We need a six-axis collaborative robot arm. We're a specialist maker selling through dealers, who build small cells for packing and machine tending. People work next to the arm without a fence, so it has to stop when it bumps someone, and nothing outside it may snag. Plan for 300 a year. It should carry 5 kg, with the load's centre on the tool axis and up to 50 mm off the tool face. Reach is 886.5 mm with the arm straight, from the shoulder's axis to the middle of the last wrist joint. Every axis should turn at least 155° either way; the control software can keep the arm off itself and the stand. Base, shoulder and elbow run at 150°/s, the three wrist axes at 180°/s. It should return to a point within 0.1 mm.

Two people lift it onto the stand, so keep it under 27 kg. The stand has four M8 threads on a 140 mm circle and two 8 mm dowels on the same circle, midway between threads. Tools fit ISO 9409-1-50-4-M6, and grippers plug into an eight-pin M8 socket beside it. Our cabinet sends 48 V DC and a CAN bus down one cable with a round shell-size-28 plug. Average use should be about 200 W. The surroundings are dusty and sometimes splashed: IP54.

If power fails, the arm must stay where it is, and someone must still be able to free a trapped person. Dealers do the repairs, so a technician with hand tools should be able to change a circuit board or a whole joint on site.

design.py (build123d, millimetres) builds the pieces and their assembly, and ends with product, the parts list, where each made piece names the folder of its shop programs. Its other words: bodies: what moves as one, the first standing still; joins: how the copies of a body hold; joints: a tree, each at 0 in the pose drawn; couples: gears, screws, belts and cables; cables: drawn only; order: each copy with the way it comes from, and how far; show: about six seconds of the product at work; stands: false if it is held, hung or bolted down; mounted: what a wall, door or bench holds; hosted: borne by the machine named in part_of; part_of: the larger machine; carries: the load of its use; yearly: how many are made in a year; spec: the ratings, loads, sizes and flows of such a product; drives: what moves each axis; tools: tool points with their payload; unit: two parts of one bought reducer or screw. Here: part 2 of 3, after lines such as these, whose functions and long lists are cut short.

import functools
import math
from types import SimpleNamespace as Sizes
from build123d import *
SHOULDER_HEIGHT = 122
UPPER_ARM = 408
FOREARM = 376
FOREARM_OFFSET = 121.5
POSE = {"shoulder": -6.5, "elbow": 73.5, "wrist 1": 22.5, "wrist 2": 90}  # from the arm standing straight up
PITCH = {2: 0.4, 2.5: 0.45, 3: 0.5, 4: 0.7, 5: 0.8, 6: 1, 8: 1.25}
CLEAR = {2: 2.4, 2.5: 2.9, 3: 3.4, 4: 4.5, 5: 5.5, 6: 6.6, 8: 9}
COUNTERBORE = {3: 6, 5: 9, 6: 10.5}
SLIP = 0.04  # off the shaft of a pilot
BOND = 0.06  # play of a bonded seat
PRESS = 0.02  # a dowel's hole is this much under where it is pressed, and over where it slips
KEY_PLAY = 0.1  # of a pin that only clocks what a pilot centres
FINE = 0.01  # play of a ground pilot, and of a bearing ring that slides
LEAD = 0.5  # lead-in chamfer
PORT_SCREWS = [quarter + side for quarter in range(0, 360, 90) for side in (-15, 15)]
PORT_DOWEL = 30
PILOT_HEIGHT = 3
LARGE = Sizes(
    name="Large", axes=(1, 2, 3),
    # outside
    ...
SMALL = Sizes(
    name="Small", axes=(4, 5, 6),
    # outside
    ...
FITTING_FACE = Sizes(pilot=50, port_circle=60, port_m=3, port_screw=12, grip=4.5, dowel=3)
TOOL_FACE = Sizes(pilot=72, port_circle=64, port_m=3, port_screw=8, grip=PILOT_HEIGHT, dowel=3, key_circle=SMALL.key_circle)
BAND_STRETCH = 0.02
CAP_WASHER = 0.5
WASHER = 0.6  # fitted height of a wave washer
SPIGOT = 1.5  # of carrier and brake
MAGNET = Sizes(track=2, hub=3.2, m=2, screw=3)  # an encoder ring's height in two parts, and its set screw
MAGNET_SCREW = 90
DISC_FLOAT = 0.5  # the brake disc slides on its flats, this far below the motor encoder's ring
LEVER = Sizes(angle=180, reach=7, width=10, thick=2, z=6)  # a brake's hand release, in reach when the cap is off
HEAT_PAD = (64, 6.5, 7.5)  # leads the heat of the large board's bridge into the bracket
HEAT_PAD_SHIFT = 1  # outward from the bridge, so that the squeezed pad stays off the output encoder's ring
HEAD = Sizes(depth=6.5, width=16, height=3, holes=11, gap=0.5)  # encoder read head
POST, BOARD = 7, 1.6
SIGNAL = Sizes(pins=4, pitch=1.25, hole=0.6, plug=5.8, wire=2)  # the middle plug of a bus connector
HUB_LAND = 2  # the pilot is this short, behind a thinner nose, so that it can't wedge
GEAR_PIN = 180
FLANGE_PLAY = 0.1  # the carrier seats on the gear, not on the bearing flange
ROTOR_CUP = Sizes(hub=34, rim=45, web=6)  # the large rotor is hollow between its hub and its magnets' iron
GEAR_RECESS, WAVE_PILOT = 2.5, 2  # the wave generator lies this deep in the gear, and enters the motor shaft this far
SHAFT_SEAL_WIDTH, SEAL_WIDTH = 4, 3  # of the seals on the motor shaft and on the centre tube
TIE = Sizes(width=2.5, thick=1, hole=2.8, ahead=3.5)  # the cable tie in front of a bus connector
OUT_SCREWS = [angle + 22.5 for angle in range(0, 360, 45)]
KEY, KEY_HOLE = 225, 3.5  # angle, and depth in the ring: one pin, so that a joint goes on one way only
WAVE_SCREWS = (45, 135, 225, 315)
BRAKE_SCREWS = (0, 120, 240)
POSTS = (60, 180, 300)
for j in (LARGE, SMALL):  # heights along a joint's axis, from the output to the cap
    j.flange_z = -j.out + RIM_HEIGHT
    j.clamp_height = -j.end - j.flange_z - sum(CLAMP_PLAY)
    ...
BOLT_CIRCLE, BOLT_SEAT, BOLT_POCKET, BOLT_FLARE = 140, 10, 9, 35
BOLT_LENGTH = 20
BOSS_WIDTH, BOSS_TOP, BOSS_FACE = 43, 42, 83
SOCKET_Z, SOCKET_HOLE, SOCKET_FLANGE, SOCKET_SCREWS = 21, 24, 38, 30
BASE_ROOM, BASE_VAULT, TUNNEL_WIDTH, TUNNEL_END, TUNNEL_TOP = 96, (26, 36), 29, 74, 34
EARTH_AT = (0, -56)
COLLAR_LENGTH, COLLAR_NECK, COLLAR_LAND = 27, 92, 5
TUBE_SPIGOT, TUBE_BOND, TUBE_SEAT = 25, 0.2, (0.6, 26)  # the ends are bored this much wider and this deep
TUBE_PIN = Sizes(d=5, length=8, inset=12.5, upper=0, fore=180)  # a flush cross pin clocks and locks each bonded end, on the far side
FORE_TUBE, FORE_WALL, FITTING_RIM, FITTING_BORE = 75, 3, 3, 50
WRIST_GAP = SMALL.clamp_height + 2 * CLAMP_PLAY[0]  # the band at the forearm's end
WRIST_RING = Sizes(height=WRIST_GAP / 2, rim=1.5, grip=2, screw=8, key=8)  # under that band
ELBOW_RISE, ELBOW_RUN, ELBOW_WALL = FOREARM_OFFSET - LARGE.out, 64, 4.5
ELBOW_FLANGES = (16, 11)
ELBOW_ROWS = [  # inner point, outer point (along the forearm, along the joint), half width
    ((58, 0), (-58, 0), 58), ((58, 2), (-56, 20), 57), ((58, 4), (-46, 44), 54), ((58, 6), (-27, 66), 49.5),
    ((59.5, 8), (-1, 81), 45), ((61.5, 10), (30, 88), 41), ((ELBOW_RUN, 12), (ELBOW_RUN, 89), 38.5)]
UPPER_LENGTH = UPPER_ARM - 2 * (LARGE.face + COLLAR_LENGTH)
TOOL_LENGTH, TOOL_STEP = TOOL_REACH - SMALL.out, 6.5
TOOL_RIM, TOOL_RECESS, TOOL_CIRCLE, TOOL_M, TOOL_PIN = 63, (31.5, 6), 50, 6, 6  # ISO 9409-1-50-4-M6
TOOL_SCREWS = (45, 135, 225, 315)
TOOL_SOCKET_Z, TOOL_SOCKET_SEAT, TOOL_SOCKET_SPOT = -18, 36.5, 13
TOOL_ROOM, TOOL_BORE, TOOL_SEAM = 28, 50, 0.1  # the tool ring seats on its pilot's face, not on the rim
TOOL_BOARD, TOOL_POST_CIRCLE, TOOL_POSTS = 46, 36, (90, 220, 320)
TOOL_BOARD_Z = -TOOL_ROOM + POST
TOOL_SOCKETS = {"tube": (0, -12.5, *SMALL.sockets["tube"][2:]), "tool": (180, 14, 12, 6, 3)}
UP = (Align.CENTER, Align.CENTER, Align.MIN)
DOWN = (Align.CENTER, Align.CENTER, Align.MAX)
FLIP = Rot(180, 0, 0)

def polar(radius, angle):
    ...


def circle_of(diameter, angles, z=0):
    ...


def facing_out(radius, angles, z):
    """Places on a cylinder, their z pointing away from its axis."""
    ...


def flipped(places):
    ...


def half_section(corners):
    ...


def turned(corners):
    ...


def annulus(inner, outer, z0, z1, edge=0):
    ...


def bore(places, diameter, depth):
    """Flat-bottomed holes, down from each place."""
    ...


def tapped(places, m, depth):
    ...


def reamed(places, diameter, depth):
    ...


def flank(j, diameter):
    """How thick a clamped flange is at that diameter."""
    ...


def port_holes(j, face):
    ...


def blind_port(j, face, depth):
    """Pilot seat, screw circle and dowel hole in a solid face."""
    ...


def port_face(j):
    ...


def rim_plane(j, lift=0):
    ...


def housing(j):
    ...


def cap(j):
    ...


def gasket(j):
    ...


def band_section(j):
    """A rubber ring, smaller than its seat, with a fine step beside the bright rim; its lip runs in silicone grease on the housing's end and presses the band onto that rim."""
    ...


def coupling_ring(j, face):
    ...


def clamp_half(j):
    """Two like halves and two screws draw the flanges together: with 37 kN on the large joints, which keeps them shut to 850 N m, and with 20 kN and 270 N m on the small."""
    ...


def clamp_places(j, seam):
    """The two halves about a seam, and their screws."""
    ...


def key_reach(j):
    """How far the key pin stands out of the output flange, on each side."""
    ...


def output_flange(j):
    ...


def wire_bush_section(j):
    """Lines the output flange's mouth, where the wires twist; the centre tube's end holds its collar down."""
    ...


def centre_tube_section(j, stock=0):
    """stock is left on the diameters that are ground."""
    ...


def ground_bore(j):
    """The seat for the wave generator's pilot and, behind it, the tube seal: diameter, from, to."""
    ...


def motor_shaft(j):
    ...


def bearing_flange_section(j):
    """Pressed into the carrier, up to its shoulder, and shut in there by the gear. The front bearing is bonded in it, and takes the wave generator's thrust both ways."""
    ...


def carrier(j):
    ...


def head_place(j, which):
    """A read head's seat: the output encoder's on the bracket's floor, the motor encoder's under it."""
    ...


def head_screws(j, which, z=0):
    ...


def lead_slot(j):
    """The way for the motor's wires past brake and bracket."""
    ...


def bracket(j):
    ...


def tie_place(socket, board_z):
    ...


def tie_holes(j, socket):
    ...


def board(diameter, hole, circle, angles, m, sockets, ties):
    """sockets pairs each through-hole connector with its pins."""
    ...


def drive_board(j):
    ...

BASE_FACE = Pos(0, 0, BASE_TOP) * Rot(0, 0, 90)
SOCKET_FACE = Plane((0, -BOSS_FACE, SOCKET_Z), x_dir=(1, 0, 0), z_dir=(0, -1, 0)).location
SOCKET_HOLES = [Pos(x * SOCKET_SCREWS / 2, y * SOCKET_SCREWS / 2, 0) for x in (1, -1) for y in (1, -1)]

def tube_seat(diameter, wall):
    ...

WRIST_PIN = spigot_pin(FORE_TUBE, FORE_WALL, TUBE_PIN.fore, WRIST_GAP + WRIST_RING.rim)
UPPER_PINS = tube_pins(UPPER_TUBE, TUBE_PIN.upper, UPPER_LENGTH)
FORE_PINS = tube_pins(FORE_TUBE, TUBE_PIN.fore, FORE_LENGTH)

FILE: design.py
def wrist_fitting_section():
    j, seam, spigot, shoulder = SMALL, WRIST_RING.height, tube_seat(FORE_TUBE, FORE_WALL) - TUBE_BOND, WRIST_GAP + WRIST_RING.rim
    floor, end = shoulder + 4, shoulder + TUBE_SPIGOT
    return [(j.lip_bore, seam - HUB_LAND, LEAD), (j.hub - SLIP, seam - HUB_LAND, LEAD), (j.hub - SLIP, seam), (j.vee, seam, 0.2), (j.vee, seam + j.lip), (j.neck, seam + flank(j, j.neck)),
            (j.neck, WRIST_GAP), (FORE_TUBE, WRIST_GAP, 0.2), (FORE_TUBE, shoulder, 0.2), (spigot, shoulder), (spigot, end, LEAD), (FITTING_BORE, end, LEAD), (FITTING_BORE, floor),
            (j.lip_bore, floor, LEAD)]


def make_wrist_fitting():
    j, ring, root = SMALL, WRIST_RING, FITTING_FACE
    end = WRIST_GAP + ring.rim + TUBE_SPIGOT
    with BuildPart() as piece:
        revolve(half_section(wrist_fitting_section()), Axis.Z)
        reamed(flipped(circle_of(j.key_circle, [KEY], ring.height)), j.dowel - PRESS, ring.key - j.dowel)
        bore(circle_of(root.port_circle, PORT_SCREWS, end), COUNTERBORE[root.port_m], end)  # a long driver reaches the screws at the elbow through these holes
        bore(WRIST_PIN, TUBE_PIN.d - PRESS, (FORE_TUBE - FITTING_BORE) / 2)
    return piece.part


def make_wrist_band():
    """Its two beads are squeezed between the port and the wrist fitting."""
    hole, bead, press = SMALL.clamp * (1 - BAND_STRETCH), SMALL.clamp + 0.6, 0.5
    return turned([(hole, press), (bead, -press), (bead + 1.4, -press), (FORE_TUBE, press), (FORE_TUBE, WRIST_GAP - press), (bead + 1.4, WRIST_GAP + press),
                   (bead, WRIST_GAP + press), (hole, WRIST_GAP - press)])


ELBOW_JOINT_FACE = Plane((0, 0, 0), x_dir=(-1, 0, 0), z_dir=(0, 0, -1)).location
ELBOW_TUBE_FACE = Plane((ELBOW_RUN, 0, ELBOW_RISE), x_dir=(0, 0, 1), z_dir=(1, 0, 0)).location


def elbow_body(inset):
    sections = []
    for inner, outer, half in ELBOW_ROWS:
        a, b = Vector(inner[0], 0, inner[1]), Vector(outer[0], 0, outer[1])
        with BuildSketch(Plane((a + b) / 2, x_dir=a - b, z_dir=(a - b).cross(Vector(0, 1, 0)))) as section:
            Ellipse((a - b).length / 2 - inset, half - inset)
        sections.append(section.sketch)
    with BuildPart() as body:
        loft(sections)
    return body.part


def elbow_room():
    """The hollow between the two flanges."""
    with BuildPart() as room:
        add(elbow_body(ELBOW_WALL))
        split(bisect_by=Plane.XY.offset(ELBOW_FLANGES[0]))
        split(bisect_by=Plane.YZ.offset(ELBOW_RUN - ELBOW_FLANGES[1]), keep=Keep.BOTTOM)
        fillet(room.faces().filter_by(GeomType.PLANE).edges(), 2.5)
    return room.part


def make_elbow():
    with BuildPart() as piece:
        add(elbow_body(0))
        add(elbow_room(), mode=Mode.SUBTRACT)
        blind_port(LARGE, ELBOW_JOINT_FACE, ELBOW_FLANGES[0] + 1)
        blind_port(FITTING_FACE, ELBOW_TUBE_FACE, ELBOW_FLANGES[1] + 1)
    return piece.part


# ---------------------------------------------------------------- tool flange; its origin is the middle of the face toward the joint
def tool_flange_section():
    j, face, step = SMALL, -TOOL_LENGTH, TOOL_STEP - TOOL_LENGTH
    return [(0, face + TOOL_RECESS[1]), (TOOL_RECESS[0], face + TOOL_RECESS[1]), (TOOL_RECESS[0], face, LEAD), (TOOL_RIM - 0.02, face, LEAD), (TOOL_RIM - 0.02, step),
            (j.ring, step, 0.8), (j.ring, -TOOL_SEAM, 0.3), (TOOL_FACE.pilot, -TOOL_SEAM, 0.3), (TOOL_FACE.pilot, -PILOT_HEIGHT), (TOOL_BORE, -PILOT_HEIGHT, LEAD),
            (TOOL_BORE, -TOOL_ROOM), (0, -TOOL_ROOM)]


TOOL_SOCKET_FACE = facing_out(TOOL_SOCKET_SEAT, [180], TOOL_SOCKET_Z)[0]
TOOL_SEAT = Pos(0, 0, -PILOT_HEIGHT)


def make_tool_flange():
    j = SMALL
    with BuildPart() as piece:
        revolve(half_section(tool_flange_section()), Axis.Z)
        port_holes(TOOL_FACE, TOOL_SEAT)
        tapped(flipped(circle_of(TOOL_CIRCLE, TOOL_SCREWS, -TOOL_LENGTH)), TOOL_M, 8)
        reamed(flipped(circle_of(TOOL_CIRCLE, [0], -TOOL_LENGTH)), TOOL_PIN, 7)
        tapped(circle_of(TOOL_POST_CIRCLE, TOOL_POSTS, -TOOL_ROOM), j.post_m, 5)
        bore([TOOL_SOCKET_FACE * Pos(0, 0, 2)], TOOL_SOCKET_SPOT, 2)
        bore([TOOL_SOCKET_FACE], 8, 14)  # M8 x 1 for the tool socket
    return piece.part


def make_tool_ring():
    """J6's coupling ring, wide enough to close the tool board's room."""
    return coupling_ring(SMALL, TOOL_FACE)


def make_tool_board():
    return board(TOOL_BOARD, 0, TOOL_POST_CIRCLE, TOOL_POSTS, SMALL.post_m, [(TOOL_SOCKETS["tube"], SMALL.bus_pins)], tie_holes(SMALL, TOOL_SOCKETS["tube"]))


JOINT_SIZES = {j.name: j for j in (LARGE, SMALL)}


# ---------------------------------------------------------------- the made pieces of the two joint sizes
def make_large_housing():
    return housing(LARGE)


def make_small_housing():
    return housing(SMALL)


def make_large_cap():
    return cap(LARGE)


def make_small_cap():
    return cap(SMALL)


def make_large_cap_gasket():
    return gasket(LARGE)


def make_small_cap_gasket():
    return gasket(SMALL)


def make_large_seam_band():
    return turned(band_section(LARGE))


def make_small_seam_band():
    return turned(band_section(SMALL))


def make_large_coupling_ring():
    return coupling_ring(LARGE, LARGE)


def make_small_coupling_ring():
    return coupling_ring(SMALL, SMALL)


def make_large_clamp_half():
    return clamp_half(LARGE)


def make_small_clamp_half():
    return clamp_half(SMALL)


def make_large_output_flange():
    return output_flange(LARGE)


def make_small_output_flange():
    return output_flange(SMALL)


def make_large_centre_tube():
    return turned(centre_tube_section(LARGE))


def make_small_centre_tube():
    return turned(centre_tube_section(SMALL))


def make_large_motor_shaft():
    return motor_shaft(LARGE)


def make_small_motor_shaft():
    return motor_shaft(SMALL)


def make_large_bearing_flange():
    return turned(bearing_flange_section(LARGE))


def make_small_bearing_flange():
    return turned(bearing_flange_section(SMALL))


def make_large_motor_carrier():
    return carrier(LARGE)


def make_small_motor_carrier():
    return carrier(SMALL)


def make_large_encoder_bracket():
    return bracket(LARGE)


def make_small_encoder_bracket():
    return bracket(SMALL)


def make_large_wire_bush():
    return turned(wire_bush_section(LARGE))


def make_small_wire_bush():
    return turned(wire_bush_section(SMALL))


def make_large_drive_board():
    return drive_board(LARGE)


def make_small_drive_board():
    return drive_board(SMALL)


# ---------------------------------------------------------------- bought: gear unit, motor, brake, encoders
# These units have the envelope and ratings of their size class, not of one maker's type; teeth, rollers, windings and springs are not drawn
def raceway(j, side):
    """The V of a crossed-roller ring; side is 1 on the outer ring and -1 on the inner."""
    middle, half, d = j.gear_face + j.bearing_width / 2 + 1, j.bearing_width / 5, j.race + 0.3 * side
    return [(d, middle + half), (d + 2 * half * side, middle), (d, middle - half)]


def gear_outer_ring(j):
    front = j.gear_screw_z - j.nose_length
    with BuildPart() as piece:
        revolve(half_section([(j.race + 0.3, front), (j.nose, front, LEAD), (j.nose, j.gear_screw_z), (j.gear, j.gear_screw_z, 0.3), (j.gear, j.carrier_z, 0.3),
                              (j.race + 0.3, j.carrier_z), *raceway(j, 1)]), Axis.Z)
        bore(circle_of(j.gear_circle, j.gear_angles, j.carrier_z), CLEAR[j.gear_m], j.carrier_z - j.gear_screw_z)
        bore(circle_of(j.gear_circle, [GEAR_PIN], j.carrier_z), j.gear_pin[0] + PRESS, j.carrier_z - j.gear_screw_z)
    return piece.part


def o_ring_groove(size, face, side, gap=0):
    """In a face, toward side; with the gap to the other face it squeezes the ring by a fifth."""
    inside, cord = size
    return annulus(inside, inside + 2.6 * cord, *sorted((face, face + side * (0.8 * cord - gap))))


def gear_thread(j):
    return j.cup_seat - 1.5


def gear_inner_ring(j):
    back, seat, plate = j.carrier_z - 0.5, j.gear_face + PILOT_HEIGHT + 0.5, j.gear_face + j.cup_seat
    with BuildPart() as piece:
        revolve(half_section([(j.race - 0.3, j.gear_face), (j.boss, j.gear_face, 0.3), (j.boss, seat), (j.tube + 3, seat), (j.tube + 3, plate), (j.cup + 2, plate),
                              (j.cup + 2, back), (j.race - 0.3, back), *raceway(j, -1)]), Axis.Z)
        revolve(half_section(o_ring_groove(j.out_o_ring, j.gear_face, 1)), Axis.Z, mode=Mode.SUBTRACT)
        bore(flipped(circle_of(j.out_circle, OUT_SCREWS, j.gear_face)), j.out_m, gear_thread(j))
        bore(flipped(circle_of(j.key_circle, [KEY], j.gear_face)), j.dowel + KEY_PLAY, key_reach(j) + 0.5)
    return piece.part


def circular_spline(j):
    """A short ground land beside the teeth centres it in the carrier."""
    land, free, recess = j.case - FINE, j.case - 0.6, j.cup + 4
    with BuildPart() as piece:
        revolve(half_section([(j.cup + 5, j.carrier_z), (free, j.carrier_z), (free, j.gear_back - 5), (land, j.gear_back - 4), (land, j.gear_back, LEAD), (recess, j.gear_back),
                              (recess, j.shaft_z), (j.cup + 0.3, j.shaft_z), (j.cup + 0.3, j.wave_z), (j.cup + 5, j.wave_z)]), Axis.Z)
        revolve(half_section(o_ring_groove(j.o_ring, j.gear_back, -1, FLANGE_PLAY)), Axis.Z, mode=Mode.SUBTRACT)
    return piece.part


def flexspline(j):
    z, end, inside = j.gear_face + j.cup_seat, j.shaft_z, j.cup - 1.6
    return turned([(j.tube + 3, z), (j.cup_boss, z), (j.cup_boss, z + 1.5), (j.cup, z + 1.5, 0.6), (j.cup, end), (inside, end), (inside, z + 2.3),
                   (j.cup_boss, z + 2.3), (j.cup_boss, z + 3.5), (j.tube + 3, z + 3.5)])


def wave_generator(j):
    """Its ground pilot enters the motor shaft; the screws pass its cam, inside the flexible bearing."""
    pilot, top = j.tube_seal - FINE, j.shaft_z + WAVE_PILOT
    with BuildPart() as piece:
        revolve(half_section([(j.shaft_bore, j.wave_z), (j.cup - 1.8, j.wave_z, LEAD), (j.cup - 1.8, j.shaft_z - 0.5), (j.front[0], j.shaft_z - 0.5), (j.front[0], j.shaft_z),
                              (pilot, j.shaft_z), (pilot, top, 0.3), (j.shaft_bore, top)]), Axis.Z)
        bore(circle_of(j.wave_circle, WAVE_SCREWS, j.shaft_z), CLEAR[j.wave_m], j.teeth)
    return piece.part


def stator(j):
    z0, z1, inner, outer = j.stack_z, j.stack_z + j.stack, j.stator_bore + 2, j.stator - 3
    return turned([(inner, z0 - j.end_turn, 1), (outer, z0 - j.end_turn, 1), (outer, z0), (j.stator, z0), (j.stator, z1), (outer, z1), (outer, z1 + j.end_turn, 0.5),
                   (inner, z1 + j.end_turn, 1), (inner, z1), (j.stator_bore, z1), (j.stator_bore, z0), (inner, z0)])


def rotor(j):
    hole, outer, top = j.rotor_seat + BOND, j.stator_bore - 1, j.stack_z + j.stack
    web = j.stack_z + ROTOR_CUP.web
    cup = [(ROTOR_CUP.rim, top), (ROTOR_CUP.rim, web), (ROTOR_CUP.hub, web), (ROTOR_CUP.hub, top)] if j is LARGE else []
    return turned([(hole, j.stack_z), (outer, j.stack_z, 0.3), (outer, top, 0.3), *cup, (hole, top)])


def ball_ring(size, outer):
    """The row of balls is a ridge on the inner ring, which runs in the outer ring's track"""
    inside, outside, width = size
    part, ball = inside + 0.32 * (outside - inside) + 0.5 * outer, (outside - inside) / 8
    track = [(part, width / 2 + ball), (part + 2 * ball, width / 2), (part, width / 2 - ball)]
    return turned([(part, 0), *([(outside, 0, 0.3), (outside, width, 0.3)] if outer else [(inside, 0), (inside, width)]), (part, width), *track])


def wave_washer(j):
    inside, outside, _ = j.rear
    return turned(annulus((inside + outside) / 2, outside - 0.4, 0, WASHER))


def shaft_seal(j):
    top, lip = SHAFT_SEAL_WIDTH, j.front[0] - 0.25
    return turned([(j.seal - 2, 0), (j.seal + 0.1, 0), (j.seal + 0.1, top, 0.4), (lip + 1.5, top), (lip, 1.5), (lip, 1), (lip + 2, 1), (lip + 3, top - 1.2), (j.seal - 2, top - 1.2)])


def tube_seal(j):
    """Turns with the motor shaft and keeps the gear's grease from creeping along the centre tube."""
    lip, seat = j.tube - 0.2, j.tube_seal + 0.1
    return turned([(seat - 1.4, 0), (seat, 0), (seat, SEAL_WIDTH, 0.3), (lip + 1.2, SEAL_WIDTH), (lip, 1.2), (lip, 0.8), (lip + 1.2, 0.4),
                   (lip + 2, SEAL_WIDTH - 1), (seat - 1.4, SEAL_WIDTH - 1)])


def o_ring(inside, cord):
    with BuildPart() as piece:
        Torus((inside + cord) / 2, cord / 2)
    return piece.part


def brake_body(j):
    z0, z1, seat, slot, hub = j.brake_z, j.bracket_z, j.rear[1] + 6, j.cavity - 1, j.tail + 6
    with BuildPart() as piece:
        revolve(half_section([(seat, z0), (j.brake, z0, LEAD), (j.brake, z1, LEAD), (j.cavity - SLIP, z1), (j.cavity - SLIP, z1 + SPIGOT, 0.3), (j.cavity - 3, z1 + SPIGOT),
                              (j.cavity - 3, z1), (hub, z1), (hub, z0 + 5), (slot, z0 + 5), (slot, z0 + 2), (seat, z0 + 2)]), Axis.Z)
        bore(circle_of(j.brake_circle, BRAKE_SCREWS, z1), CLEAR[j.brake_m], j.brake_height)
        extrude(Pos(0, 0, z0) * lead_slot(j), amount=j.brake_height + SPIGOT, mode=Mode.SUBTRACT)
        with Locations(Rot(0, 0, MAGNET_SCREW) * Pos(j.cavity / 2, 0, z1)):  # the way for the encoder ring's key
            Box(6, 5, SPIGOT, align=UP, mode=Mode.SUBTRACT)
        with Locations(Rot(0, 0, LEVER.angle) * Pos(j.brake / 2 + LEVER.reach, 0, z0 + LEVER.z)):  # the hand release springs back; drawn at rest
            Box(LEVER.reach + 1, LEVER.width, LEVER.thick, align=(Align.MAX, Align.CENTER, Align.MIN))
    return piece.part


def brake_disc(j):
    z0, hub, disc, top = j.brake_z, j.tail + 5, j.cavity - 2, j.motor_magnet_z - DISC_FLOAT
    with BuildPart() as piece:
        revolve(half_section([(0, z0 + 2.2), (disc, z0 + 2.2), (disc, z0 + 4.8), (hub, z0 + 4.8), (hub, top), (0, top)]), Axis.Z)
        with BuildSketch(Plane.XY.offset(z0)):
            Circle(j.tail / 2 + 0.02)
            Rectangle(j.tail + 1, j.flats + SLIP, mode=Mode.INTERSECT)
        extrude(amount=top - z0, mode=Mode.SUBTRACT)
    return piece.part


def read_head():
    with BuildPart() as piece:
        Box(HEAD.depth, HEAD.width, HEAD.height, align=UP)
        bore([Pos(0, side * HEAD.holes / 2, HEAD.height) for side in (1, -1)], CLEAR[2], HEAD.height)
    return piece.part


def magnet_hub(j, hole):
    return min(j.magnet - 0.4, hole + 6.5)


def magnet_screw(radius, z):
    """The middle of a set screw's top, when its tip is at that radius."""
    return facing_out(radius + MAGNET.screw, [MAGNET_SCREW], z + MAGNET.hub / 2)[0]


def encoder_ring(j, hole, hub_z, track_z):
    """A magnetic track on a hub that slides onto its shaft and has a set screw."""
    with BuildPart() as piece:
        revolve(half_section(annulus(hole, magnet_hub(j, hole), hub_z, hub_z + MAGNET.hub)), Axis.Z)
        revolve(half_section(annulus(hole, j.magnet, track_z, track_z + MAGNET.track)), Axis.Z)
        bore([magnet_screw(hole / 2 + 1, hub_z)], MAGNET.m, MAGNET.screw + 2)
    return piece.part


def motor_encoder_ring(j):
    return encoder_ring(j, j.motor_magnet_seat, 0, MAGNET.hub)


def output_encoder_ring(j):
    return encoder_ring(j, j.magnet_seat, MAGNET.track, 0)


def heat_pad():
    with BuildPart() as piece:
        Box(*HEAT_PAD, align=UP)
    return piece.part


def connector(width, depth, height, plugs=None):
    """A board socket with its keyed plugs in it, each given by its place across and its width; the wires leave at the origin, toward +x."""
    reach, back = depth / 4, (Align.MAX, Align.CENTER, Align.MIN)
    with BuildPart() as piece:
        with Locations((-reach, 0, 0)):
            Box(depth - reach, width, height, align=back)
        for y, wide in plugs or [(0, width - 1.2)]:
            with Locations((0, y, 0.4)):
                Box(reach, wide, height - 1, align=back)
            with Locations((-0.5, y + wide / 5, 0.4)):
                Box(reach, 1.2, height - 0.4, align=back)
    return piece.part


def bus_connector(j):
    return connector(*j.sockets["port"][2:], j.bus_plugs)


def cable_tie(j):
    """Round the three bus wires and through the board; its origin is on the board's top."""
    height = BOARD + (j.sockets["tube"][4] + j.bus_wire) / 2
    with BuildPart() as piece:
        with BuildSketch(Plane.YZ):
            with Locations((0, height / 2 - BOARD)):
                RectangleRounded(j.bundle + 2 * TIE.thick, height + 2 * TIE.thick, 1.2)
                Rectangle(j.bundle, height, mode=Mode.SUBTRACT)
        extrude(amount=TIE.width / 2, both=True)
        with Locations((0, j.bundle / 2 + 2, 0.3)):
            Box(4.5, 3.5, 3.5, align=UP)
    return piece.part


def socket_place(socket, board_z):
    """A negative radius stands for a socket that faces the middle of the board."""
    angle, radius = socket[:2]
    return Rot(0, 0, angle) * Pos(abs(radius), 0, board_z + BOARD) * Rot(0, 0, 180 * (radius < 0))


# ---------------------------------------------------------------- bought: screws, pins and plugs
HEADS = {2: (3.8, 1.5), 3: (5.5, 2.5), 4: (7, 3), 5: (8.5, 4), 6: (10, 5), 8: (13, 6)}  # diameter, key


def screw(m, length, kind="ISO4762"):
    tip = [(0, -length), (m, -length, 0.12 * m)]
    if kind == "ISO4762":
        (across, key), top = HEADS[m], m
        head = [(m, 0), (across, 0), (across, top, 0.08 * m), (0, top)]
    elif kind == "ISO7380":
        across, key, top = 1.9 * m, min(m - 1, 3), 0.55 * m
        head = [(m, 0), (across, 0), (across, 0.15 * top), (0.85 * across, 0.5 * top), (0.65 * across, 0.82 * top), (0.46 * across, top), (0, top)]
    else:
        key, top = m / 2 + 0.5, 0
        head = [(m, -0.62 * m), (2.24 * m, 0), (0, 0)]
    with BuildPart() as piece:
        revolve(half_section(tip + head), Axis.Z)
        with BuildSketch(Plane.XY.offset(top)):
            RegularPolygon(key / 2, 6, major_radius=False)
        extrude(amount=-0.4 * m, mode=Mode.SUBTRACT)
    return piece.part


def set_screw(m, length):
    """ISO 4026; its origin is the middle of its top."""
    with BuildPart() as piece:
        revolve(half_section([(0, -length), (m, -length, 0.25 * m), (m, 0, 0.1 * m), (0, 0)]), Axis.Z)
        with BuildSketch():
            RegularPolygon(0.225 * m, 6, major_radius=False)
        extrude(amount=-0.6 * m, mode=Mode.SUBTRACT)
    return piece.part


def cap_washer():
    return turned(annulus(3.2, 7, 0, CAP_WASHER))


def dowel(diameter, length):
    return turned([(0, 0), (diameter, 0, 0.1 * diameter), (diameter, length, 0.1 * diameter), (0, length)])


def standoff(m):
    with BuildPart() as piece:
        with BuildSketch():
            RegularPolygon(m - 0.25, 6, major_radius=False)
        extrude(amount=POST)
        Cylinder(m / 2, 4, align=DOWN)
        bore([Pos(0, 0, POST)], m, POST - 0.7)
    return piece.part


SOCKET_GASKET, SOCKET_PLATE, SOCKET_BACK, SOCKET_THREAD = 1, 3, 14, 28
SOCKET_GASKET_FREE = 1.2
PLUG_LENGTH = 62


def socket_plate(across, height):
    with BuildPart() as plate:
        with BuildSketch():
            RectangleRounded(across, across, 3.5)
            with Locations(*SOCKET_HOLES):
                Circle(CLEAR[3] / 2, mode=Mode.SUBTRACT)
            Circle(SOCKET_HOLE / 2 - 0.5, mode=Mode.SUBTRACT)
        extrude(amount=height)
    return plate.part


def base_socket():
    with BuildPart() as piece:
        add(socket_plate(SOCKET_FLANGE - 1.5, SOCKET_PLATE))
        revolve(half_section([(0, -SOCKET_BACK), (SOCKET_HOLE - 1, -SOCKET_BACK, LEAD), (SOCKET_HOLE - 1, SOCKET_PLATE), (SOCKET_THREAD, SOCKET_PLATE),
                              (SOCKET_THREAD, 14, LEAD), (0, 14)]), Axis.Z)
    return piece.part


def base_plug():
    with BuildPart() as piece:
        revolve(half_section([(0, 14), (SOCKET_THREAD, 14), (SOCKET_THREAD, 4.5), (34, 4.5, 1), (34, 18, 1.5), (25, 18), (25, 41, 1), (22, 41), (22, 45), (28, 45, 1),
                              (28, 56, 2), (17, 56), (15, PLUG_LENGTH), (0, PLUG_LENGTH)]), Axis.Z)
        with Locations(*circle_of(42, range(0, 360, 45), 4)):  # finger flutes in the coupling nut
            Cylinder(5.5, 15, align=UP, mode=Mode.SUBTRACT)
        with Locations(*circle_of(30, range(0, 360, 45), 44)):  # and in the cable clamp
            Cylinder(3, 13, align=UP, mode=Mode.SUBTRACT)
    return piece.part


def tool_socket():
    return turned([(0, -10), (8, -10, LEAD), (8, 0), (12.5, 0), (12.5, 3, 0.4), (10, 3), (10, 4.5), (12, 4.5, 0.4), (12, 11, 1), (0, 11)])


def earth_lug():
    with BuildPart() as piece:
        with BuildSketch():
            Circle(3.3)
            Rectangle(7, 3, align=(Align.MIN, Align.CENTER))
            Circle(1.6, mode=Mode.SUBTRACT)
        extrude(amount=0.8)
        with Locations((6.5, 0, 0)):
            Box(4, 3, 3, align=UP)
    return piece.part


# ---------------------------------------------------------------- where things stand
def frame(parent, origin, z, x):
    return parent * Plane(origin, x_dir=x, z_dir=z).location


def joint_size(n):
    return LARGE if n in LARGE.axes else SMALL


BASE = Pos(0, 0, BOLT_LENGTH - BOLT_SEAT)  # the face of the stand, which the hold-down bolts enter
UPPER = BASE * Pos(0, LARGE.face + LARGE.out, SHOULDER_HEIGHT) * Rot(0, POSE["shoulder"], 0)
FORE = UPPER * Pos(0, -FOREARM_OFFSET, UPPER_ARM) * Rot(0, POSE["elbow"], 0)
WRIST_1 = FORE * Pos(0, SMALL.face + SMALL.out, FOREARM) * Rot(0, POSE["wrist 1"], 0)
WRIST_2 = WRIST_1 * Pos(0, 0, SMALL.face + SMALL.out) * Rot(0, 0, -POSE["wrist 2"])
CASE = {1: frame(BASE, (0, 0, SHOULDER_HEIGHT), (0, 0, 1), (0, 1, 0)), 2: frame(UPPER, (0, 0, 0), (0, 1, 0), (0, 0, 1)),
        3: frame(UPPER, (0, 0, UPPER_ARM), (0, 1, 0), (0, 0, -1)), 4: frame(FORE, (0, 0, FOREARM), (0, -1, 0), (0, 0, -1)),
        5: frame(WRIST_1, (0, 0, 0), (0, 0, -1), (0, -1, 0)), 6: frame(WRIST_2, (0, 0, 0), (0, -1, 0), (0, 0, -1))}
PORT = {n: CASE[n] * port_face(joint_size(n)) for n in CASE}
ELBOW = frame(FORE, (0, ELBOW_RISE, 0), (0, -1, 0), (0, 0, 1))
TOOL = CASE[6] * Pos(0, 0, -SMALL.out)
MOUNT = {1: BASE * BASE_FACE, 2: PORT[1], 3: ELBOW * ELBOW_JOINT_FACE, 4: PORT[5], 5: PORT[6], 6: TOOL}  # the face that each output is screwed to
OUTPUT = {n: MOUNT[n] * Pos(0, 0, joint_size(n).out) for n in CASE}
COLLARS = [PORT[2], PORT[3]]
FITTING = ELBOW * ELBOW_TUBE_FACE
UPPER_TUBE_END, FORE_TUBE_END = COLLARS[0] * Pos(0, 0, COLLAR_LENGTH), FITTING * Pos(0, 0, FITTING_RIM)
TUBE_PINS = [UPPER_TUBE_END * place for place in UPPER_PINS] + [FORE_TUBE_END * place for place in FORE_PINS]
WRIST_SEAM = PORT[4] * Pos(0, 0, WRIST_RING.height)
WRIST_CLAMP, WRIST_CLAMP_SCREWS = clamp_places(SMALL, WRIST_SEAM)
SOCKET = BASE * SOCKET_FACE * Pos(0, 0, SOCKET_GASKET)
EARTH = BASE * Pos(*EARTH_AT, TUNNEL_TOP) * Rot(0, 0, 90) * FLIP

AXES = {1: "base", 2: "shoulder", 3: "elbow", 4: "wrist 1", 5: "wrist 2", 6: "tool"}
LINKS = ["pedestal", "shoulder link", "upper arm", "forearm", "wrist link 1", "wrist link 2", "flange"]
CASE_LINK = {n: LINKS[n if n <= 2 else n - 1] for n in CASE}  # J1 and J2 turn with their housings, the others with their outputs
OUTPUT_LINK = {n: LINKS[n - 1 if n <= 2 else n] for n in CASE}

@functools.cache
def contents(j_name):
    """Each piece of a joint: whether it stays with the case, the output or the rotor, and its places there."""
    j, here = JOINT_SIZES[j_name], [Pos()]
    halves, clamp_screws = clamp_places(j, Pos(0, 0, j.seam_z))
    case = {
        "housing": here, "cap": here, "cap gasket": [rim_plane(j).location], "motor carrier": here, "bearing flange": here, "encoder bracket": here,
        "drive board": [Pos(0, 0, j.board_z)], "output bearing outer ring": here, "circular spline": here, "stator": here, "brake": here,
        "front bearing outer ring": [Pos(0, 0, j.front_z)], "rear bearing outer ring": [Pos(0, 0, j.wall_z)], "tail bearing outer ring": [Pos(0, 0, j.floor_z)],
        "wave washer": [Pos(0, 0, j.wall_z + j.rear[2])], "shaft seal": [Pos(0, 0, j.seal_z)], "O-ring": [Pos(0, 0, j.gear_back + FLANGE_PLAY - 0.4 * j.o_ring[1])],
        "read head": [head_place(j, "motor encoder"), head_place(j, "output encoder")], "heat pad": [Pos(0, j.bridge_y - HEAT_PAD_SHIFT, j.floor_top)] if j is LARGE else [],
        "head screw": head_screws(j, "motor encoder", HEAD.height) + head_screws(j, "output encoder", HEAD.height),
        "gear screw": flipped(circle_of(j.gear_circle, j.gear_angles, j.gear_screw_z)), "brake screw": circle_of(j.brake_circle, BRAKE_SCREWS, j.floor_top - j.brake_sink),
        "standoff": circle_of(j.post_circle, POSTS, j.floor_top), "board screw": circle_of(j.post_circle, POSTS, j.board_z + BOARD),
        "cap washer": circle_of(j.cap_circle, j.cap_screws, j.top - j.cap_pocket), "cap screw": circle_of(j.cap_circle, j.cap_screws, j.top - j.cap_pocket + CAP_WASHER),
        "gear pin": circle_of(j.gear_circle, [GEAR_PIN], (j.carrier_z + j.web_z - j.gear_pin[1]) / 2), "cable tie": [tie_place(j.sockets["tube"], j.board_z)],
        **{piece: [socket_place(j.sockets[s], j.board_z) for s in sockets] for piece, sockets in CONNECTORS.items()}}
    output = {
        "coupling ring": here, "seam band": here, "output flange": here, "centre tube": here, "wire bush": here, "output bearing inner ring": here, "flexspline": here,
        "clamp half": halves, "clamp screw": clamp_screws, "flange O-ring": [Pos(0, 0, j.gear_face + 0.4 * j.out_o_ring[1])], "tail bearing inner ring": [Pos(0, 0, j.floor_z)],
        "output encoder ring": [Pos(0, 0, j.magnet_z)], "output encoder screw": [magnet_screw((j.magnet_seat - PRESS) / 2, j.magnet_z + MAGNET.track)],
        "key pin": circle_of(j.key_circle, [KEY], j.seam_z - key_reach(j)), "output screw": flipped(circle_of(j.out_circle, OUT_SCREWS, j.flange_z + j.out_m + 0.2)),
        "ring screw": circle_of(j.port_circle, PORT_SCREWS, j.grip - j.out), "ring dowel": circle_of(j.port_circle, [PORT_DOWEL], -j.out - j.dowel)}
    rotor_side = {
        "motor shaft": here, "tube seal": [Pos(0, 0, ground_bore(j)[2] - SEAL_WIDTH)], "wave generator": here, "rotor": here, "brake disc": here,
        "front bearing inner ring": [Pos(0, 0, j.front_z)], "rear bearing inner ring": [Pos(0, 0, j.wall_z)],
        "motor encoder ring": [Pos(0, 0, j.motor_magnet_z)], "motor encoder screw": [magnet_screw(j.flats / 2, j.motor_magnet_z)],
        "shaft screw": flipped(circle_of(j.wave_circle, WAVE_SCREWS, j.wave_z))}
    return {piece: (side, places) for side, group in (("case", case), ("output", output), ("rotor", rotor_side)) for piece, places in group.items()}


CONNECTORS = {"bus connector": ("port", "tube"), "motor connector": ("motor",), "brake connector": ("brake",), "encoder connector": ("output encoder", "motor encoder")}
RING = ("ring dowel", "coupling ring", "ring screw")


def places_in(n, piece):
    """J6 has the tool ring in place of a coupling ring."""
    return [] if n == 6 and piece in RING else contents(joint_size(n).name)[piece][1]


def standing(n, piece):
    """Where a piece's copies stand in joint n."""
    side, _ = contents(joint_size(n).name)[piece]
    return [(OUTPUT if side == "output" else CASE)[n] * place for place in places_in(n, piece)]


def each(j, piece, shape):
    """The copies of a piece in the three joints of one size."""
    return [place * shape for n in j.axes for place in standing(n, piece)]


def of(n, *pieces):
    """The names of these pieces' copies in joint n."""
    j, names = joint_size(n), []
    for piece in pieces:
        count = len(places_in(n, piece))
        names += [f"{j.name} {piece}-{j.axes.index(n) * count + k + 1}" for k in range(count)]
    return names


def numbered(piece, count, skip=0):
    return [f"{piece}-{skip + k + 1}" for k in range(count)]


WRIST_HALVES = numbered("Small clamp half", 2, 2 * len(SMALL.axes))


def port_screws(j, faces):
    return [face * place for face in faces for place in circle_of(j.port_circle, PORT_SCREWS, j.grip)]


def port_dowels(j, faces):
    return [face * place for face in faces for place in circle_of(j.port_circle, [PORT_DOWEL], -j.dowel)]


def copies(places, shape):
    return [place * shape for place in places]


def point(place, x=0, y=0, z=0):
    return [round(v, 3) for v in (place * Pos(x, y, z)).position]


def way(place, x=0, y=0, z=1):
    return [round(v, 6) for v in ((place * Pos(x, y, z)).position - place.position).normalized()]


# ---------------------------------------------------------------- order of assembly
def put(names, place=None, side=1, travel=40):
    return {"put": names, "from": way(place, z=side), "travel": travel} if place else {"put": names}


def one_by_one(names, places, travel):
    return [put([name], place, travel=travel) for name, place in zip(names, places)]


def joint_groups(n):
    """The motor is built in its carrier, takes the gear and slides into the housing; brake, encoders and board follow from the cap end. It comes apart the same way."""
    j, axis, tag = joint_size(n), CASE[n], f"J{n}"
    heads, head_screws_ = of(n, "read head"), of(n, "head screw")
    rear, front = (lambda names, travel=40: put(names, axis, 1, travel)), (lambda names, travel=40: put(names, axis, -1, travel))
    bearing = lambda where: of(n, f"{where} bearing outer ring", f"{where} bearing inner ring")
    long = j.out + j.top
    return [
        {"group": f"{tag} shaft", "steps": [put(of(n, "motor shaft")), front(of(n, "tube seal")), rear(of(n, "rotor"), 70), rear(bearing("rear"))]},
        {"group": f"{tag} bearing flange", "steps": [put(of(n, "bearing flange")), rear(bearing("front"))]},
        {"group": f"{tag} carrier", "steps": [put(of(n, "motor carrier")), front(of(n, "wave washer"), 90), front(of(n, "stator"), 90)]},
        {"group": f"{tag} gear", "steps": [
            put(of(n, "output bearing outer ring", "output bearing inner ring", "circular spline", "flexspline")), rear(of(n, "O-ring")), front(of(n, "flange O-ring"))]},
        {"group": f"{tag} cartridge", "steps": [
            put([f"@{tag} shaft"]), front([f"@{tag} bearing flange"]), rear([f"@{tag} carrier"], 110), front(of(n, "shaft seal"), 50), front(of(n, "wave generator"), 50),
            front(of(n, "shaft screw"), 50), front([f"@{tag} gear"], 50), rear(of(n, "gear pin"), 110)]},
        {"group": f"{tag} output", "steps": [put(of(n, "output flange")), rear(of(n, "wire bush")), rear(of(n, "centre tube")), front(of(n, "key pin"))]},
        {"group": f"{tag} bracket", "steps": [
            put(of(n, "encoder bracket")), front(bearing("tail")), front(heads[:1]), front(head_screws_[:2]),
            rear(heads[1:]), rear(head_screws_[2:]), rear(of(n, "standoff", "heat pad"))]},
        *({"group": f"{tag} {which}", "steps": [put(of(n, f"{which} ring")), *one_by_one(of(n, f"{which} screw"), standing(n, f"{which} screw"), 10)]}
          for which in ("motor encoder", "output encoder")),
        {"group": f"{tag} board", "steps": [put(of(n, "drive board")), rear(of(n, *CONNECTORS))]},
        {"group": f"{tag} cap", "steps": [put(of(n, "cap")), front(of(n, "cap gasket"))]},
        {"group": tag, "steps": [
            put(of(n, "housing")), front([f"@{tag} cartridge"], long), front(of(n, "gear screw")), front([f"@{tag} output"], long), front(of(n, "output screw")),
            rear(of(n, "brake", "brake disc"), 50), rear([f"@{tag} motor encoder"]), rear([f"@{tag} bracket"]), rear(of(n, "brake screw"), 50),
            rear([f"@{tag} output encoder"]), rear([f"@{tag} board"]), rear(of(n, "board screw"))]}]


def ring_steps(n):
    return [put(of(n, piece), MOUNT[n]) for piece in RING]


def clamp_steps(halves, screws_, places, band):
    """The two halves, their screws, and the band that is stretched over them; places are the screws'."""
    return [*one_by_one(halves, places, 70), *one_by_one(screws_, places, 50), {"put": band, "in_place": "opened"}]


def coupling_steps(n):
    return clamp_steps(of(n, "clamp half"), of(n, "clamp screw"), standing(n, "clamp screw"), of(n, "seam band"))


def collar_screw_steps(k):
    """Each comes in from the side, along the tube."""
    names, face = numbered("Collar screw", len(PORT_SCREWS), k * len(PORT_SCREWS)), COLLARS[k]
    move = lambda *to: [round(v, 3) for v in (face * Pos(*to)).position - face.position]
    return [{"put": [name], "path": [move(0, 0, 2 * COLLAR_LENGTH), move(*polar(LARGE.port, angle), 0)]} for name, angle in zip(names, PORT_SCREWS)]


def end_steps(piece, face):
    """A fitting or ring on its face."""
    return [put([f"{piece} dowel-1"], face), put([f"{piece}-1"], face), put(numbered(f"{piece} screw", 8), face, travel=60)]


def order():
    # Each harness segment is made and tested beforehand; as its joint goes on, its three plugs pass the bores one after the other. Cables are not in the steps
    # The links are bonded and pinned on the bench. Each joint's encoder is zeroed with a setting key in its two notches, again after any service
    cover, pins = BASE * FLIP, numbered("Tube pin", 4)
    return [
        *(group for n in CASE for group in joint_groups(n)),
        {"group": "upper arm", "steps": [put(["Collar-1"]), put(["Upper arm tube-1"], COLLARS[0]), put(["Collar-2"], COLLARS[0]), *one_by_one(pins[:2], TUBE_PINS[:2], 20)]},
        {"group": "elbow joint", "steps": [put(["@J3"]), put(["Collar dowel-2"], COLLARS[1])]},
        {"group": "wrist fitting", "steps": [put(["Wrist fitting-1"]), put(["Wrist key pin-1"], PORT[4], -1)]},
        {"group": "elbow bend", "steps": [put(["Elbow-1"]), *ring_steps(3), *end_steps("Forearm fitting", FITTING), put(["Forearm tube-1"], FITTING),
                                          put(["@wrist fitting"], FITTING), *one_by_one(pins[2:], TUBE_PINS[2:], 20)]},
        {"group": "wrist 1 joint", "steps": [put(["@J4"]), *end_steps("Wrist ring", PORT[4])]},
        {"group": "wrist 2 joint", "steps": [put(["@J5"]), *ring_steps(4)]},
        {"group": "tool joint", "steps": [put(["@J6"]), *ring_steps(5)]},
        {"group": "tool board", "steps": [put(["Tool board-1"]), put(["Tool bus connector-1", "Tool lead connector-1"], TOOL)]},
        {"group": "tool flange", "steps": [
            put(["Tool flange-1"]), put(["Tool socket-1"], TOOL * TOOL_SOCKET_FACE), put(numbered("Tool standoff", 3), TOOL), put(["@tool board"], TOOL),
            put(numbered("Tool board screw", 3), TOOL), {"put": ["Tool cable tie-1"], "in_place": "tied"}, *end_steps("Tool ring", TOOL)]},
        put(["Base-1"]), put(["Socket gasket-1"], SOCKET), put(["Base socket-1"], SOCKET), put(numbered("Socket screw", 4), SOCKET),
        put(["Earth lug-1"], cover, travel=50), put(["Earth screw-1"], cover, travel=50), put(["Base cover gasket-1"], cover), put(["Base cover-1"], cover),
        put(numbered("Cover screw", 4), cover), put(numbered("Hold-down bolt", 4), BASE),
        *ring_steps(1), put(["@J1"], MOUNT[1]), *coupling_steps(1),
        *ring_steps(2), put(["@J2"], MOUNT[2]), *coupling_steps(2),
        put(["Collar dowel-1"], COLLARS[0]), put(["@upper arm"], COLLARS[0]), *collar_screw_steps(0),
        put(["@elbow joint"], COLLARS[0]), *collar_screw_steps(1),
        put(["@elbow bend"], MOUNT[3], -1), *coupling_steps(3), put(["@wrist 1 joint"], FITTING),
        *clamp_steps(WRIST_HALVES, numbered("Wrist clamp screw", 2), WRIST_CLAMP_SCREWS, ["Wrist band-1"]),
        put(["@wrist 2 joint"], MOUNT[4], -1), *coupling_steps(4), put(["@tool joint"], MOUNT[5], -1), *coupling_steps(5),
        put(["@tool flange"], MOUNT[6], -1), *coupling_steps(6),
        *({"put": of(n, "cable tie"), "in_place": "tied"} for n in CASE),
        *(put(names, CASE[n], travel=60) for n in CASE for names in ([f"@J{n} cap"], of(n, "cap washer"), of(n, "cap screw"))),
        put(["Base plug-1"], SOCKET), put(["Plug guard-1"], BASE, travel=60), put(numbered("Guard screw", 2), BASE)]


def mouth(body, place, socket, board_z, y=0):
    """Where a wire leaves a connector, y beside its middle, and its way from there."""
    at = place * socket_place(socket, board_z) * Pos(0, 0, socket[4] / 2)
    return [body, point(at, y=y), way(at, 1, 0, 0)]


def station(body, place, x, y, z, direction):
    return [body, point(place, x, y, z), way(place, *direction)]


def backward(run):
    return [[body, at, [-v for v in direction]] for body, at, direction in reversed(run)]


def pole(j, y):
    """The pin of a bus connector that the wire in lane y belongs to."""
    return math.copysign(j.pole.y, y) if y else 0


def port_run(n, y):
    """From the board, down between carrier and housing, and out of the port."""
    j, body, place = joint_size(n), CASE_LINK[n], CASE[n]
    socket, bend = j.sockets["port"], j.face - j.lead_lane - 3
    level = j.board_z + BOARD + socket[4] / 2
    return [mouth(body, place, socket, j.board_z, pole(j, y)), station(body, place, j.lead_lane, pole(j, y), level - (j.lead_lane - socket[1]), (0, 0, -1)),
            station(body, place, j.lead_lane, y, bend, (0, 0, -1)), station(body, place, j.lead_lane + bend, y, 0, (1, 0, 0))]


def across(place):
    return Vector(way(place, 0, 1, 0))


def twist(body, place, y, onward, heights, sense):
    """Stations on a frame's axis, along which the lanes turn evenly from its y to the side onward."""
    angle = across(place).get_signed_angle(onward, Vector(way(place)))
    return [station(body, place * Rot(0, 0, angle * (k + 1) / (len(heights) + 1)), 0, y, z, (0, 0, sense)) for k, z in enumerate(heights)]


def tube_run(n, y, onward):
    """From the board, under its tie, down the centre tube, where the wires twist, and out of the output flange; onward is the wires' side beyond it."""
    j, body, place = joint_size(n), CASE_LINK[n], CASE[n]
    socket, bend = j.sockets["tube"], 3.2 * j.bus_wire
    level = j.board_z + BOARD + socket[4] / 2
    return [mouth(body, place, socket, j.board_z, pole(j, y)), station(body, place, socket[1] + j.lay, pole(j, y), level, (1, 0, 0)),
            station(body, place, socket[1] + j.lay + bend, y, level - bend, (0, 0, -1)), *twist(body, place, y, onward, (j.out / 4, -j.out / 3), -1),
            [OUTPUT_LINK[n], list(Vector(point(place, z=-j.out)) + onward * y), way(place, z=-1)]]


def harness(lane):
    """The segments of one wire: its diameter and its way. Lane -1 is the motor rail, which ends at J6; 0 the signal cable; 1 the return."""
    big, small = (lane * ((j.bus_wire + SIGNAL.wire) / 2 + 0.3) for j in (LARGE, SMALL))
    thick, thin = (j.bus_wire if lane else SIGNAL.wire for j in (LARGE, SMALL))

    def output_to_port(n, m, y):
        return tube_run(n, y, across(CASE[m])) + backward(port_run(m, y))

    inlet = -BOSS_FACE - SOCKET_GASKET + SOCKET_BACK
    base = [station(LINKS[0], BASE, -big, -24, SOCKET_Z, (0, -1, 0)), station(LINKS[0], BASE, -big, inlet, SOCKET_Z, (0, -1, 0))]
    upper = twist("upper arm", COLLARS[0], big * round(across(COLLARS[0]).dot(across(CASE[2]))), -across(COLLARS[0]), (UPPER_LENGTH / 3, UPPER_LENGTH * 2 / 3), 1)
    side = round(across(ELBOW).dot(across(CASE[4])))
    bend = [station("forearm", ELBOW, 0, small * side, ELBOW_RISE - 35, (0, 0, 1)), station("forearm", ELBOW, 35, small * side, ELBOW_RISE, (1, 0, 0))]
    socket = TOOL_SOCKETS["tube"]
    level, radius = TOOL_BOARD_Z + BOARD + socket[4] / 2, abs(socket[1]) - SMALL.lay
    tool = [station("flange", TOOL, 0, -small, level + radius, (0, 0, -1)), station("flange", TOOL, radius, -pole(SMALL, small), level, (1, 0, 0)),
            *backward([mouth("flange", TOOL, socket, TOOL_BOARD_Z, pole(SMALL, small))])]
    segments = [(thick, backward(tube_run(1, big, across(CASE[1])) + base)),
                (thick, backward(output_to_port(2, 1, big))),
                (thick, port_run(2, big) + upper + backward(port_run(3, big))),
                (thin, tube_run(3, small, across(CASE[4])) + bend + backward(port_run(4, small))),
                (thin, output_to_port(4, 5, small)),
                (thin, output_to_port(5, 6, small)),
                (thin, tube_run(6, small, -across(TOOL)) + tool)]
    return segments[:-1] if lane < 0 else segments


def joint_leads(n):
    """Motor phases, brake lead and the two encoder leads, each over the board's edge into its connector."""
    j, body = joint_size(n), CASE_LINK[n]

    def lead(which, d, finish, start, y=0):
        socket = j.sockets[which]
        place, bend = CASE[n] * Rot(0, 0, socket[0]), max(3.3 * d, 3.5)
        lane, level = socket[1] + bend, j.board_z + BOARD + socket[4] / 2
        run = [station(body, place, x, y, z, direction) for x, z, direction in [*start(lane, bend), (lane, level - bend, (0, 0, 1))]]
        return {"d": d, "finish": finish, "through": run + backward([mouth(body, CASE[n], socket, j.board_z, y)])}

    up, out, head = (0, 0, 1), (1, 0, 0), j.head_radius
    phases = lambda lane, bend: [(j.lead_radius, j.wall_z - 0.5, up), (j.lead_radius, j.brake_z, up)]
    brake = lambda lane, bend: [(j.brake / 2, j.bracket_z - 4, out), (lane, j.bracket_z - 4 + lane - j.brake / 2, up)]
    upper = lambda lane, bend: [(head + HEAD.depth / 2, j.floor_top + 1.5, out), (lane - bend, j.floor_top + 1.5, out)]
    lower = lambda lane, bend: [(head + HEAD.depth / 2, j.floor_z - 1.5, out), (lane - bend, j.floor_z - 1.5, out), (lane, j.floor_z - 1.5 + bend, up)]
    return [*(lead("motor", j.phase_wire, f"{colour} plastic", phases, k * (j.phase_wire + 0.1)) for k, colour in ((-1, "yellow"), (0, "blue"), (1, "brown"))),
            lead("brake", 1.1, "orange plastic", brake), lead("output encoder", 0.8, "grey plastic", upper), lead("motor encoder", 0.8, "grey plastic", lower)]


def cables():
    inlet = -BOSS_FACE - SOCKET_GASKET
    outside = [station(LINKS[0], SOCKET, 0, 0, PLUG_LENGTH, (0, 0, 1)), station(LINKS[0], SOCKET, 0, 0, PLUG_LENGTH + 10, (0, 0, 1)),
               station(LINKS[0], BASE, -62, -210, 20, (-0.95, -0.3, 0)),
               station(LINKS[0], BASE, -165, -205, 31, (-0.95, 0.25, 0.2))]
    earth = [station(LINKS[0], BASE, 8, inlet + SOCKET_BACK, SOCKET_Z - 4, (0, 1, 0)), station(LINKS[0], BASE, 9, -42, SOCKET_Z - 4, (0, 1, 0)),
             station(LINKS[0], BASE, 7, -33, SOCKET_Z + 5, (-0.4, 0, 1)), station(LINKS[0], EARTH, 8.5, 0, 1.5, (-1, 0, 0))]
    tool = [mouth("flange", TOOL, TOOL_SOCKETS["tool"], TOOL_BOARD_Z), station("flange", TOOL * TOOL_SOCKET_FACE, 0, 0, -10, (0, 0, 1))]
    return [{"d": 12, "finish": "black rubber", "through": outside}, {"d": 2, "finish": "green plastic", "through": earth}, {"d": 2.5, "finish": "grey plastic", "through": tool},
            *({"d": d, "finish": f"{colour} plastic", "through": run} for lane, colour in ((-1, "red"), (0, "white"), (1, "black")) for d, run in harness(lane)),
            *(lead for n in CASE for lead in joint_leads(n))]


# ---------------------------------------------------------------- parts list
GREY = "#c6c8cc"
JOINT_MADE = {
    "housing": ("aluminium A356", f"{GREY} paint"), "cap": ("ABS", f"{GREY} plastic"), "cap gasket": ("foam", "black rubber"),
    "seam band": ("rubber EPDM", "#b4b6c0 plastic"), "coupling ring": ("aluminium 6061-T6", "aluminium"), "output flange": ("steel C45", "blackened steel"),
    "centre tube": ("stainless steel 304", "stainless steel"), "motor shaft": ("alloy steel 42CrMo4", "steel"), "bearing flange": ("aluminium 6061-T6", "aluminium"),
    "motor carrier": ("aluminium 6061-T6", "aluminium"), "encoder bracket": ("aluminium 6061-T6", "aluminium"), "clamp half": ("aluminium 7075-T6", "aluminium"),
    "wire bush": ("acetal (POM)", "white plastic"), "drive board": ("FR4", "green plastic")}
LARGE.bought = Sizes(
    gear="strain wave reducer size 25, 100:1, hollow long-cup type, 140 N m average, 204 N m peak, with sealed crossed roller bearing for 250 N m of tilt",
    gear_grams=(520, 380, 390, 70, 140), motor="frameless servo motor 85 x 32, 48 V 520 W 12 A, 2 N m, 4 N m peak", motor_grams=(560, 235),
    brake="spring-applied hollow disc brake 84 x 14 with hand release, 48 V 9 W, 2.5 N m", brake_grams=(380, 50),
    front="ball bearing 6807-2Z C3 35 x 47 x 7", rear="BEARING 6805", tail="ball bearing 6703-2Z 17 x 23 x 4",
    bus="keyed board connector with three plugs: 2 x 1 pole 60 A, 4 poles 2 A", phases="keyed board connector 3-pin with crimp plug, 30 A")
SMALL.bought = Sizes(
    gear="strain wave reducer size 14, 100:1, hollow long-cup type, 14 N m average, 36 N m peak, with sealed crossed roller bearing for 75 N m of tilt",
    gear_grams=(160, 110, 85, 20, 40), motor="frameless servo motor 50 x 17, 48 V 125 W 3 A, 0.4 N m, 1 N m peak", motor_grams=(115, 35),
    brake="spring-applied hollow disc brake 53 x 10 with hand release, 48 V 5 W, 0.4 N m", brake_grams=(105, 15),
    front="ball bearing 6705-2Z C3 25 x 32 x 4", rear="ball bearing 6703-2Z 17 x 23 x 4", tail="ball bearing 6701-2Z 12 x 18 x 4",
    bus="keyed board connector with three plugs: 2 x 1 pole 30 A, 4 poles 2 A", phases="keyed board connector 3-pin with crimp plug, 9 A")


def made(name, material, finish):
    return {"folder": name.lower().replace(" ", "_"), "material": material, "finish": finish}


def bought(name, finish="steel", material="steel", grams=None, **more):
    return {"bought": name, "finish": finish, "material": material, **({"grams": grams} if grams else {}), **more}


def thread(m, place, z0, z1, male=False, pitch=None):
    return {"male": male, "d": m, "pitch": pitch or PITCH[m], "from": point(place, z=z0), "to": point(place, z=z1)}


def standoff_entry(m):
    return bought(f"hex standoff M{m} x {POST}, male-female", "brass", "brass", threads=[thread(m, Pos(), 0, -4, True), thread(m, Pos(), POST, 0.7)])


TIE_ENTRY = bought(f"cable tie {TIE.width} x 100, trimmed", "white plastic", "PA6")


def joint_pieces(j):
    b, plastic = j.bought, dict(material="PA6")
    gear = dict(zip(("output bearing outer ring", "output bearing inner ring", "circular spline", "flexspline", "wave generator"), (bought(b.gear, grams=g) for g in b.gear_grams)))
    gear["output bearing inner ring"]["threads"] = [thread(j.out_m, place, 0, gear_thread(j)) for place in circle_of(j.out_circle, OUT_SCREWS, j.gear_face)]

    def ring(name, hole, hub_z):
        tapped_hole = thread(MAGNET.m, magnet_screw(0, hub_z), magnet_hub(j, hole) / 2 - MAGNET.screw, hole / 2 - MAGNET.screw)
        return bought(f"{name} on a set screw hub, {hole:g} x {j.magnet}", "blackened steel", threads=[tapped_hole])

    pieces = {
        **{piece: made(f"{j.name} {piece}", *how) for piece, how in JOINT_MADE.items()}, **gear,
        "stator": bought(b.motor, "copper", grams=b.motor_grams[0]), "rotor": bought(b.motor, "blackened steel", grams=b.motor_grams[1]),
        "brake": bought(b.brake, "zinc steel", grams=b.brake_grams[0]), "brake disc": bought(b.brake, "blackened steel", grams=b.brake_grams[1]),
        **{f"{where} bearing {side} ring": bought(getattr(b, where)) for where in ("front", "rear", "tail") for side in ("outer", "inner")},
        "wave washer": bought(f"wave spring washer for a {j.rear[1]} mm bearing, 1.5 free", material="spring steel"),
        "shaft seal": bought(f"radial shaft seal {j.front[0]} x {j.seal} x {SHAFT_SEAL_WIDTH} NBR", "black rubber", "rubber NBR"),
        "tube seal": bought(f"radial shaft seal {j.tube} x {j.tube_seal} x {SEAL_WIDTH} NBR", "black rubber", "rubber NBR"),
        "cable tie": TIE_ENTRY, "cap washer": {"bought": "NYLON M3"}, "gear pin": {"bought": "ISO2338 {}x{}".format(*j.gear_pin)},
        **{piece: bought("ORING {}x{}".format(*size), "black rubber", "rubber NBR") for piece, size in (("O-ring", j.o_ring), ("flange O-ring", j.out_o_ring))},
        "motor encoder ring": ring("17 bit magnetic encoder ring", j.motor_magnet_seat, 0), "output encoder ring": ring("20 bit absolute magnetic encoder ring", j.magnet_seat, MAGNET.track),
        **{f"{which} encoder screw": {"bought": f"ISO4026 M{MAGNET.m}x{MAGNET.screw}"} for which in ("motor", "output")},
        "read head": bought("magnetic encoder read head, 3.3 V, SPI", "black plastic", grams=2, **plastic),
        "bus connector": bought(b.bus, "yellow plastic", **plastic), "motor connector": bought(b.phases, "yellow plastic", **plastic),
        "brake connector": bought("keyed board connector 2-pin 1.25 mm with plug", "white plastic", **plastic),
        "encoder connector": bought("keyed board connector 6-pin 1 mm with plug", "white plastic", **plastic), "standoff": standoff_entry(j.post_m),
        "key pin": {"bought": f"ISO2338 {j.dowel}x{j.key}"}, "ring dowel": {"bought": f"ISO2338 {j.dowel}x{2 * j.dowel}"},
        **{piece: {"bought": "{2} M{0}x{1}".format(*size)} for piece, size in joint_screws(j).items()}}
    pieces["cap screw"]["finish"] = "stainless steel"
    if j is LARGE:
        pieces["heat pad"] = bought("self-adhesive thermal gap pad {} x {} x {}, 6 W/mK".format(*HEAT_PAD), "grey plastic", "silicone")
    return {f"{j.name} {piece}": entry for piece, entry in pieces.items()}


def joint_screws(j):
    return {"gear screw": (j.gear_m, j.gear_screw, "ISO4762"), "output screw": (j.out_m, j.out_screw, "ISO4762"), "clamp screw": (j.clamp_m, j.clamp_screw, "ISO4762"),
            "ring screw": (j.port_m, j.port_screw, "ISO7380"), "shaft screw": (j.wave_m, j.wave_screw, "ISO4762"), "brake screw": (j.brake_m, j.brake_screw, "ISO4762"),
            "head screw": (2, 6, "ISO4762"), "board screw": (j.post_m, 6, "ISO7380"), "cap screw": (3, j.cap_screw, "ISO7380")}


def screws(j, piece):
    return each(j, piece, screw(*joint_screws(j)[piece]))


def bodies():
    members = {
        "pedestal": ["Base-1", "Base cover-1", "Base cover gasket-1", "Base socket-1", "Socket gasket-1", "Base plug-1", "Earth lug-1", "Earth screw-1",
                     "Plug guard-1", *numbered("Guard screw", 2), *numbered("Socket screw", 4), *numbered("Cover screw", 4), *numbered("Hold-down bolt", 4)],
        "shoulder link": [],
        "upper arm": ["Upper arm tube-1", *numbered("Collar", 2), *numbered("Collar dowel", 2), *numbered("Collar screw", 16), *numbered("Tube pin", 2)],
        "forearm": ["Elbow-1", "Forearm tube-1", "Forearm fitting-1", "Forearm fitting dowel-1", *numbered("Forearm fitting screw", 8), "Wrist fitting-1",
                    "Wrist ring-1", "Wrist ring dowel-1", *numbered("Wrist ring screw", 8), "Wrist key pin-1", *WRIST_HALVES, *numbered("Wrist clamp screw", 2), "Wrist band-1",
                    *numbered("Tube pin", 2, 2)],
        "wrist link 1": [], "wrist link 2": [],
        "flange": ["Tool flange-1", "Tool socket-1", "Tool board-1", "Tool bus connector-1", "Tool lead connector-1", "Tool cable tie-1",
                   *numbered("Tool standoff", 3), *numbered("Tool board screw", 3), "Tool ring-1", "Tool ring dowel-1", *numbered("Tool ring screw", 8)]}
    for n in CASE:
        body = {"case": CASE_LINK[n], "output": OUTPUT_LINK[n], "rotor": f"{AXES[n]} rotor"}
        for piece, (side, _) in contents(joint_size(n).name).items():
            members.setdefault(body[side], []).extend(of(n, piece))
    return members


def joins():
    # Stator, rotor and the two link tubes are bonded with epoxy; the cap gaskets and heat pads are self-adhesive
    # The front bearings are bonded with retaining compound, and the tail bearings are pressed in wet with it, as their aluminium seats widen when warm
    # The cap screws have a dry locking patch, as liquid locker cracks ABS. Every other screw gets a medium thread locker, left out here
    # A connector is socket and plugs in one piece, and only the socket is soldered
    pairs = [("stator", "motor carrier", "glue"), ("rotor", "motor shaft", "glue"), ("cap gasket", "cap", "glue"), ("heat pad", "encoder bracket", "glue"),
             ("centre tube", "output flange", "press"), ("bearing flange", "motor carrier", "press"), ("front bearing inner ring", "motor shaft", "press"),
             ("rear bearing inner ring", "motor shaft", "press"), ("front bearing outer ring", "bearing flange", "glue"), ("tail bearing outer ring", "encoder bracket", "press"),
             ("shaft seal", "bearing flange", "press"), ("tube seal", "motor shaft", "press"), ("gear pin", "motor carrier", "press"), ("key pin", "output flange", "press"),
             ("clamp half", "output flange", "clamp"), ("cable tie", "drive board", "tie"), *((piece, "drive board", "solder") for piece in CONNECTORS)]
    seats = {1: "Base-1", 2: "Large housing-1", 3: "Elbow-1", 4: "Small housing-2", 5: "Small housing-3"}
    spigots = [*numbered("Collar", 2), "Forearm fitting-1", "Wrist fitting-1"]
    return [*([name, *of(n, host), how] for n in CASE for piece, host, how in pairs for name in of(n, piece)),
            *([*of(n, "ring dowel"), seat, "press"] for n, seat in seats.items()),
            ["Collar dowel-1", "Large housing-2", "press"], ["Collar dowel-2", "Large housing-3", "press"], ["Tool ring dowel-1", "Tool flange-1", "press"],
            ["Forearm fitting dowel-1", "Elbow-1", "press"], ["Wrist ring dowel-1", "Small housing-1", "press"], ["Wrist key pin-1", "Wrist fitting-1", "press"],
            *([name, "Wrist fitting-1", "clamp"] for name in WRIST_HALVES), *([pin, spigot, "press"] for pin, spigot in zip(numbered("Tube pin", 4), spigots)),
            *(["Upper arm tube-1", name, "glue"] for name in spigots[:2]), *(["Forearm tube-1", name, "glue"] for name in spigots[2:]),
            ["Tool bus connector-1", "Tool board-1", "solder"], ["Tool lead connector-1", "Tool board-1", "solder"], ["Tool cable tie-1", "Tool board-1", "tie"]]


def axis_of(n):
    """Each axis points from the link before it toward the link after it, but J3's, which is parallel to J2's."""
    return way(CASE[n], z=1 if n <= 3 else -1)
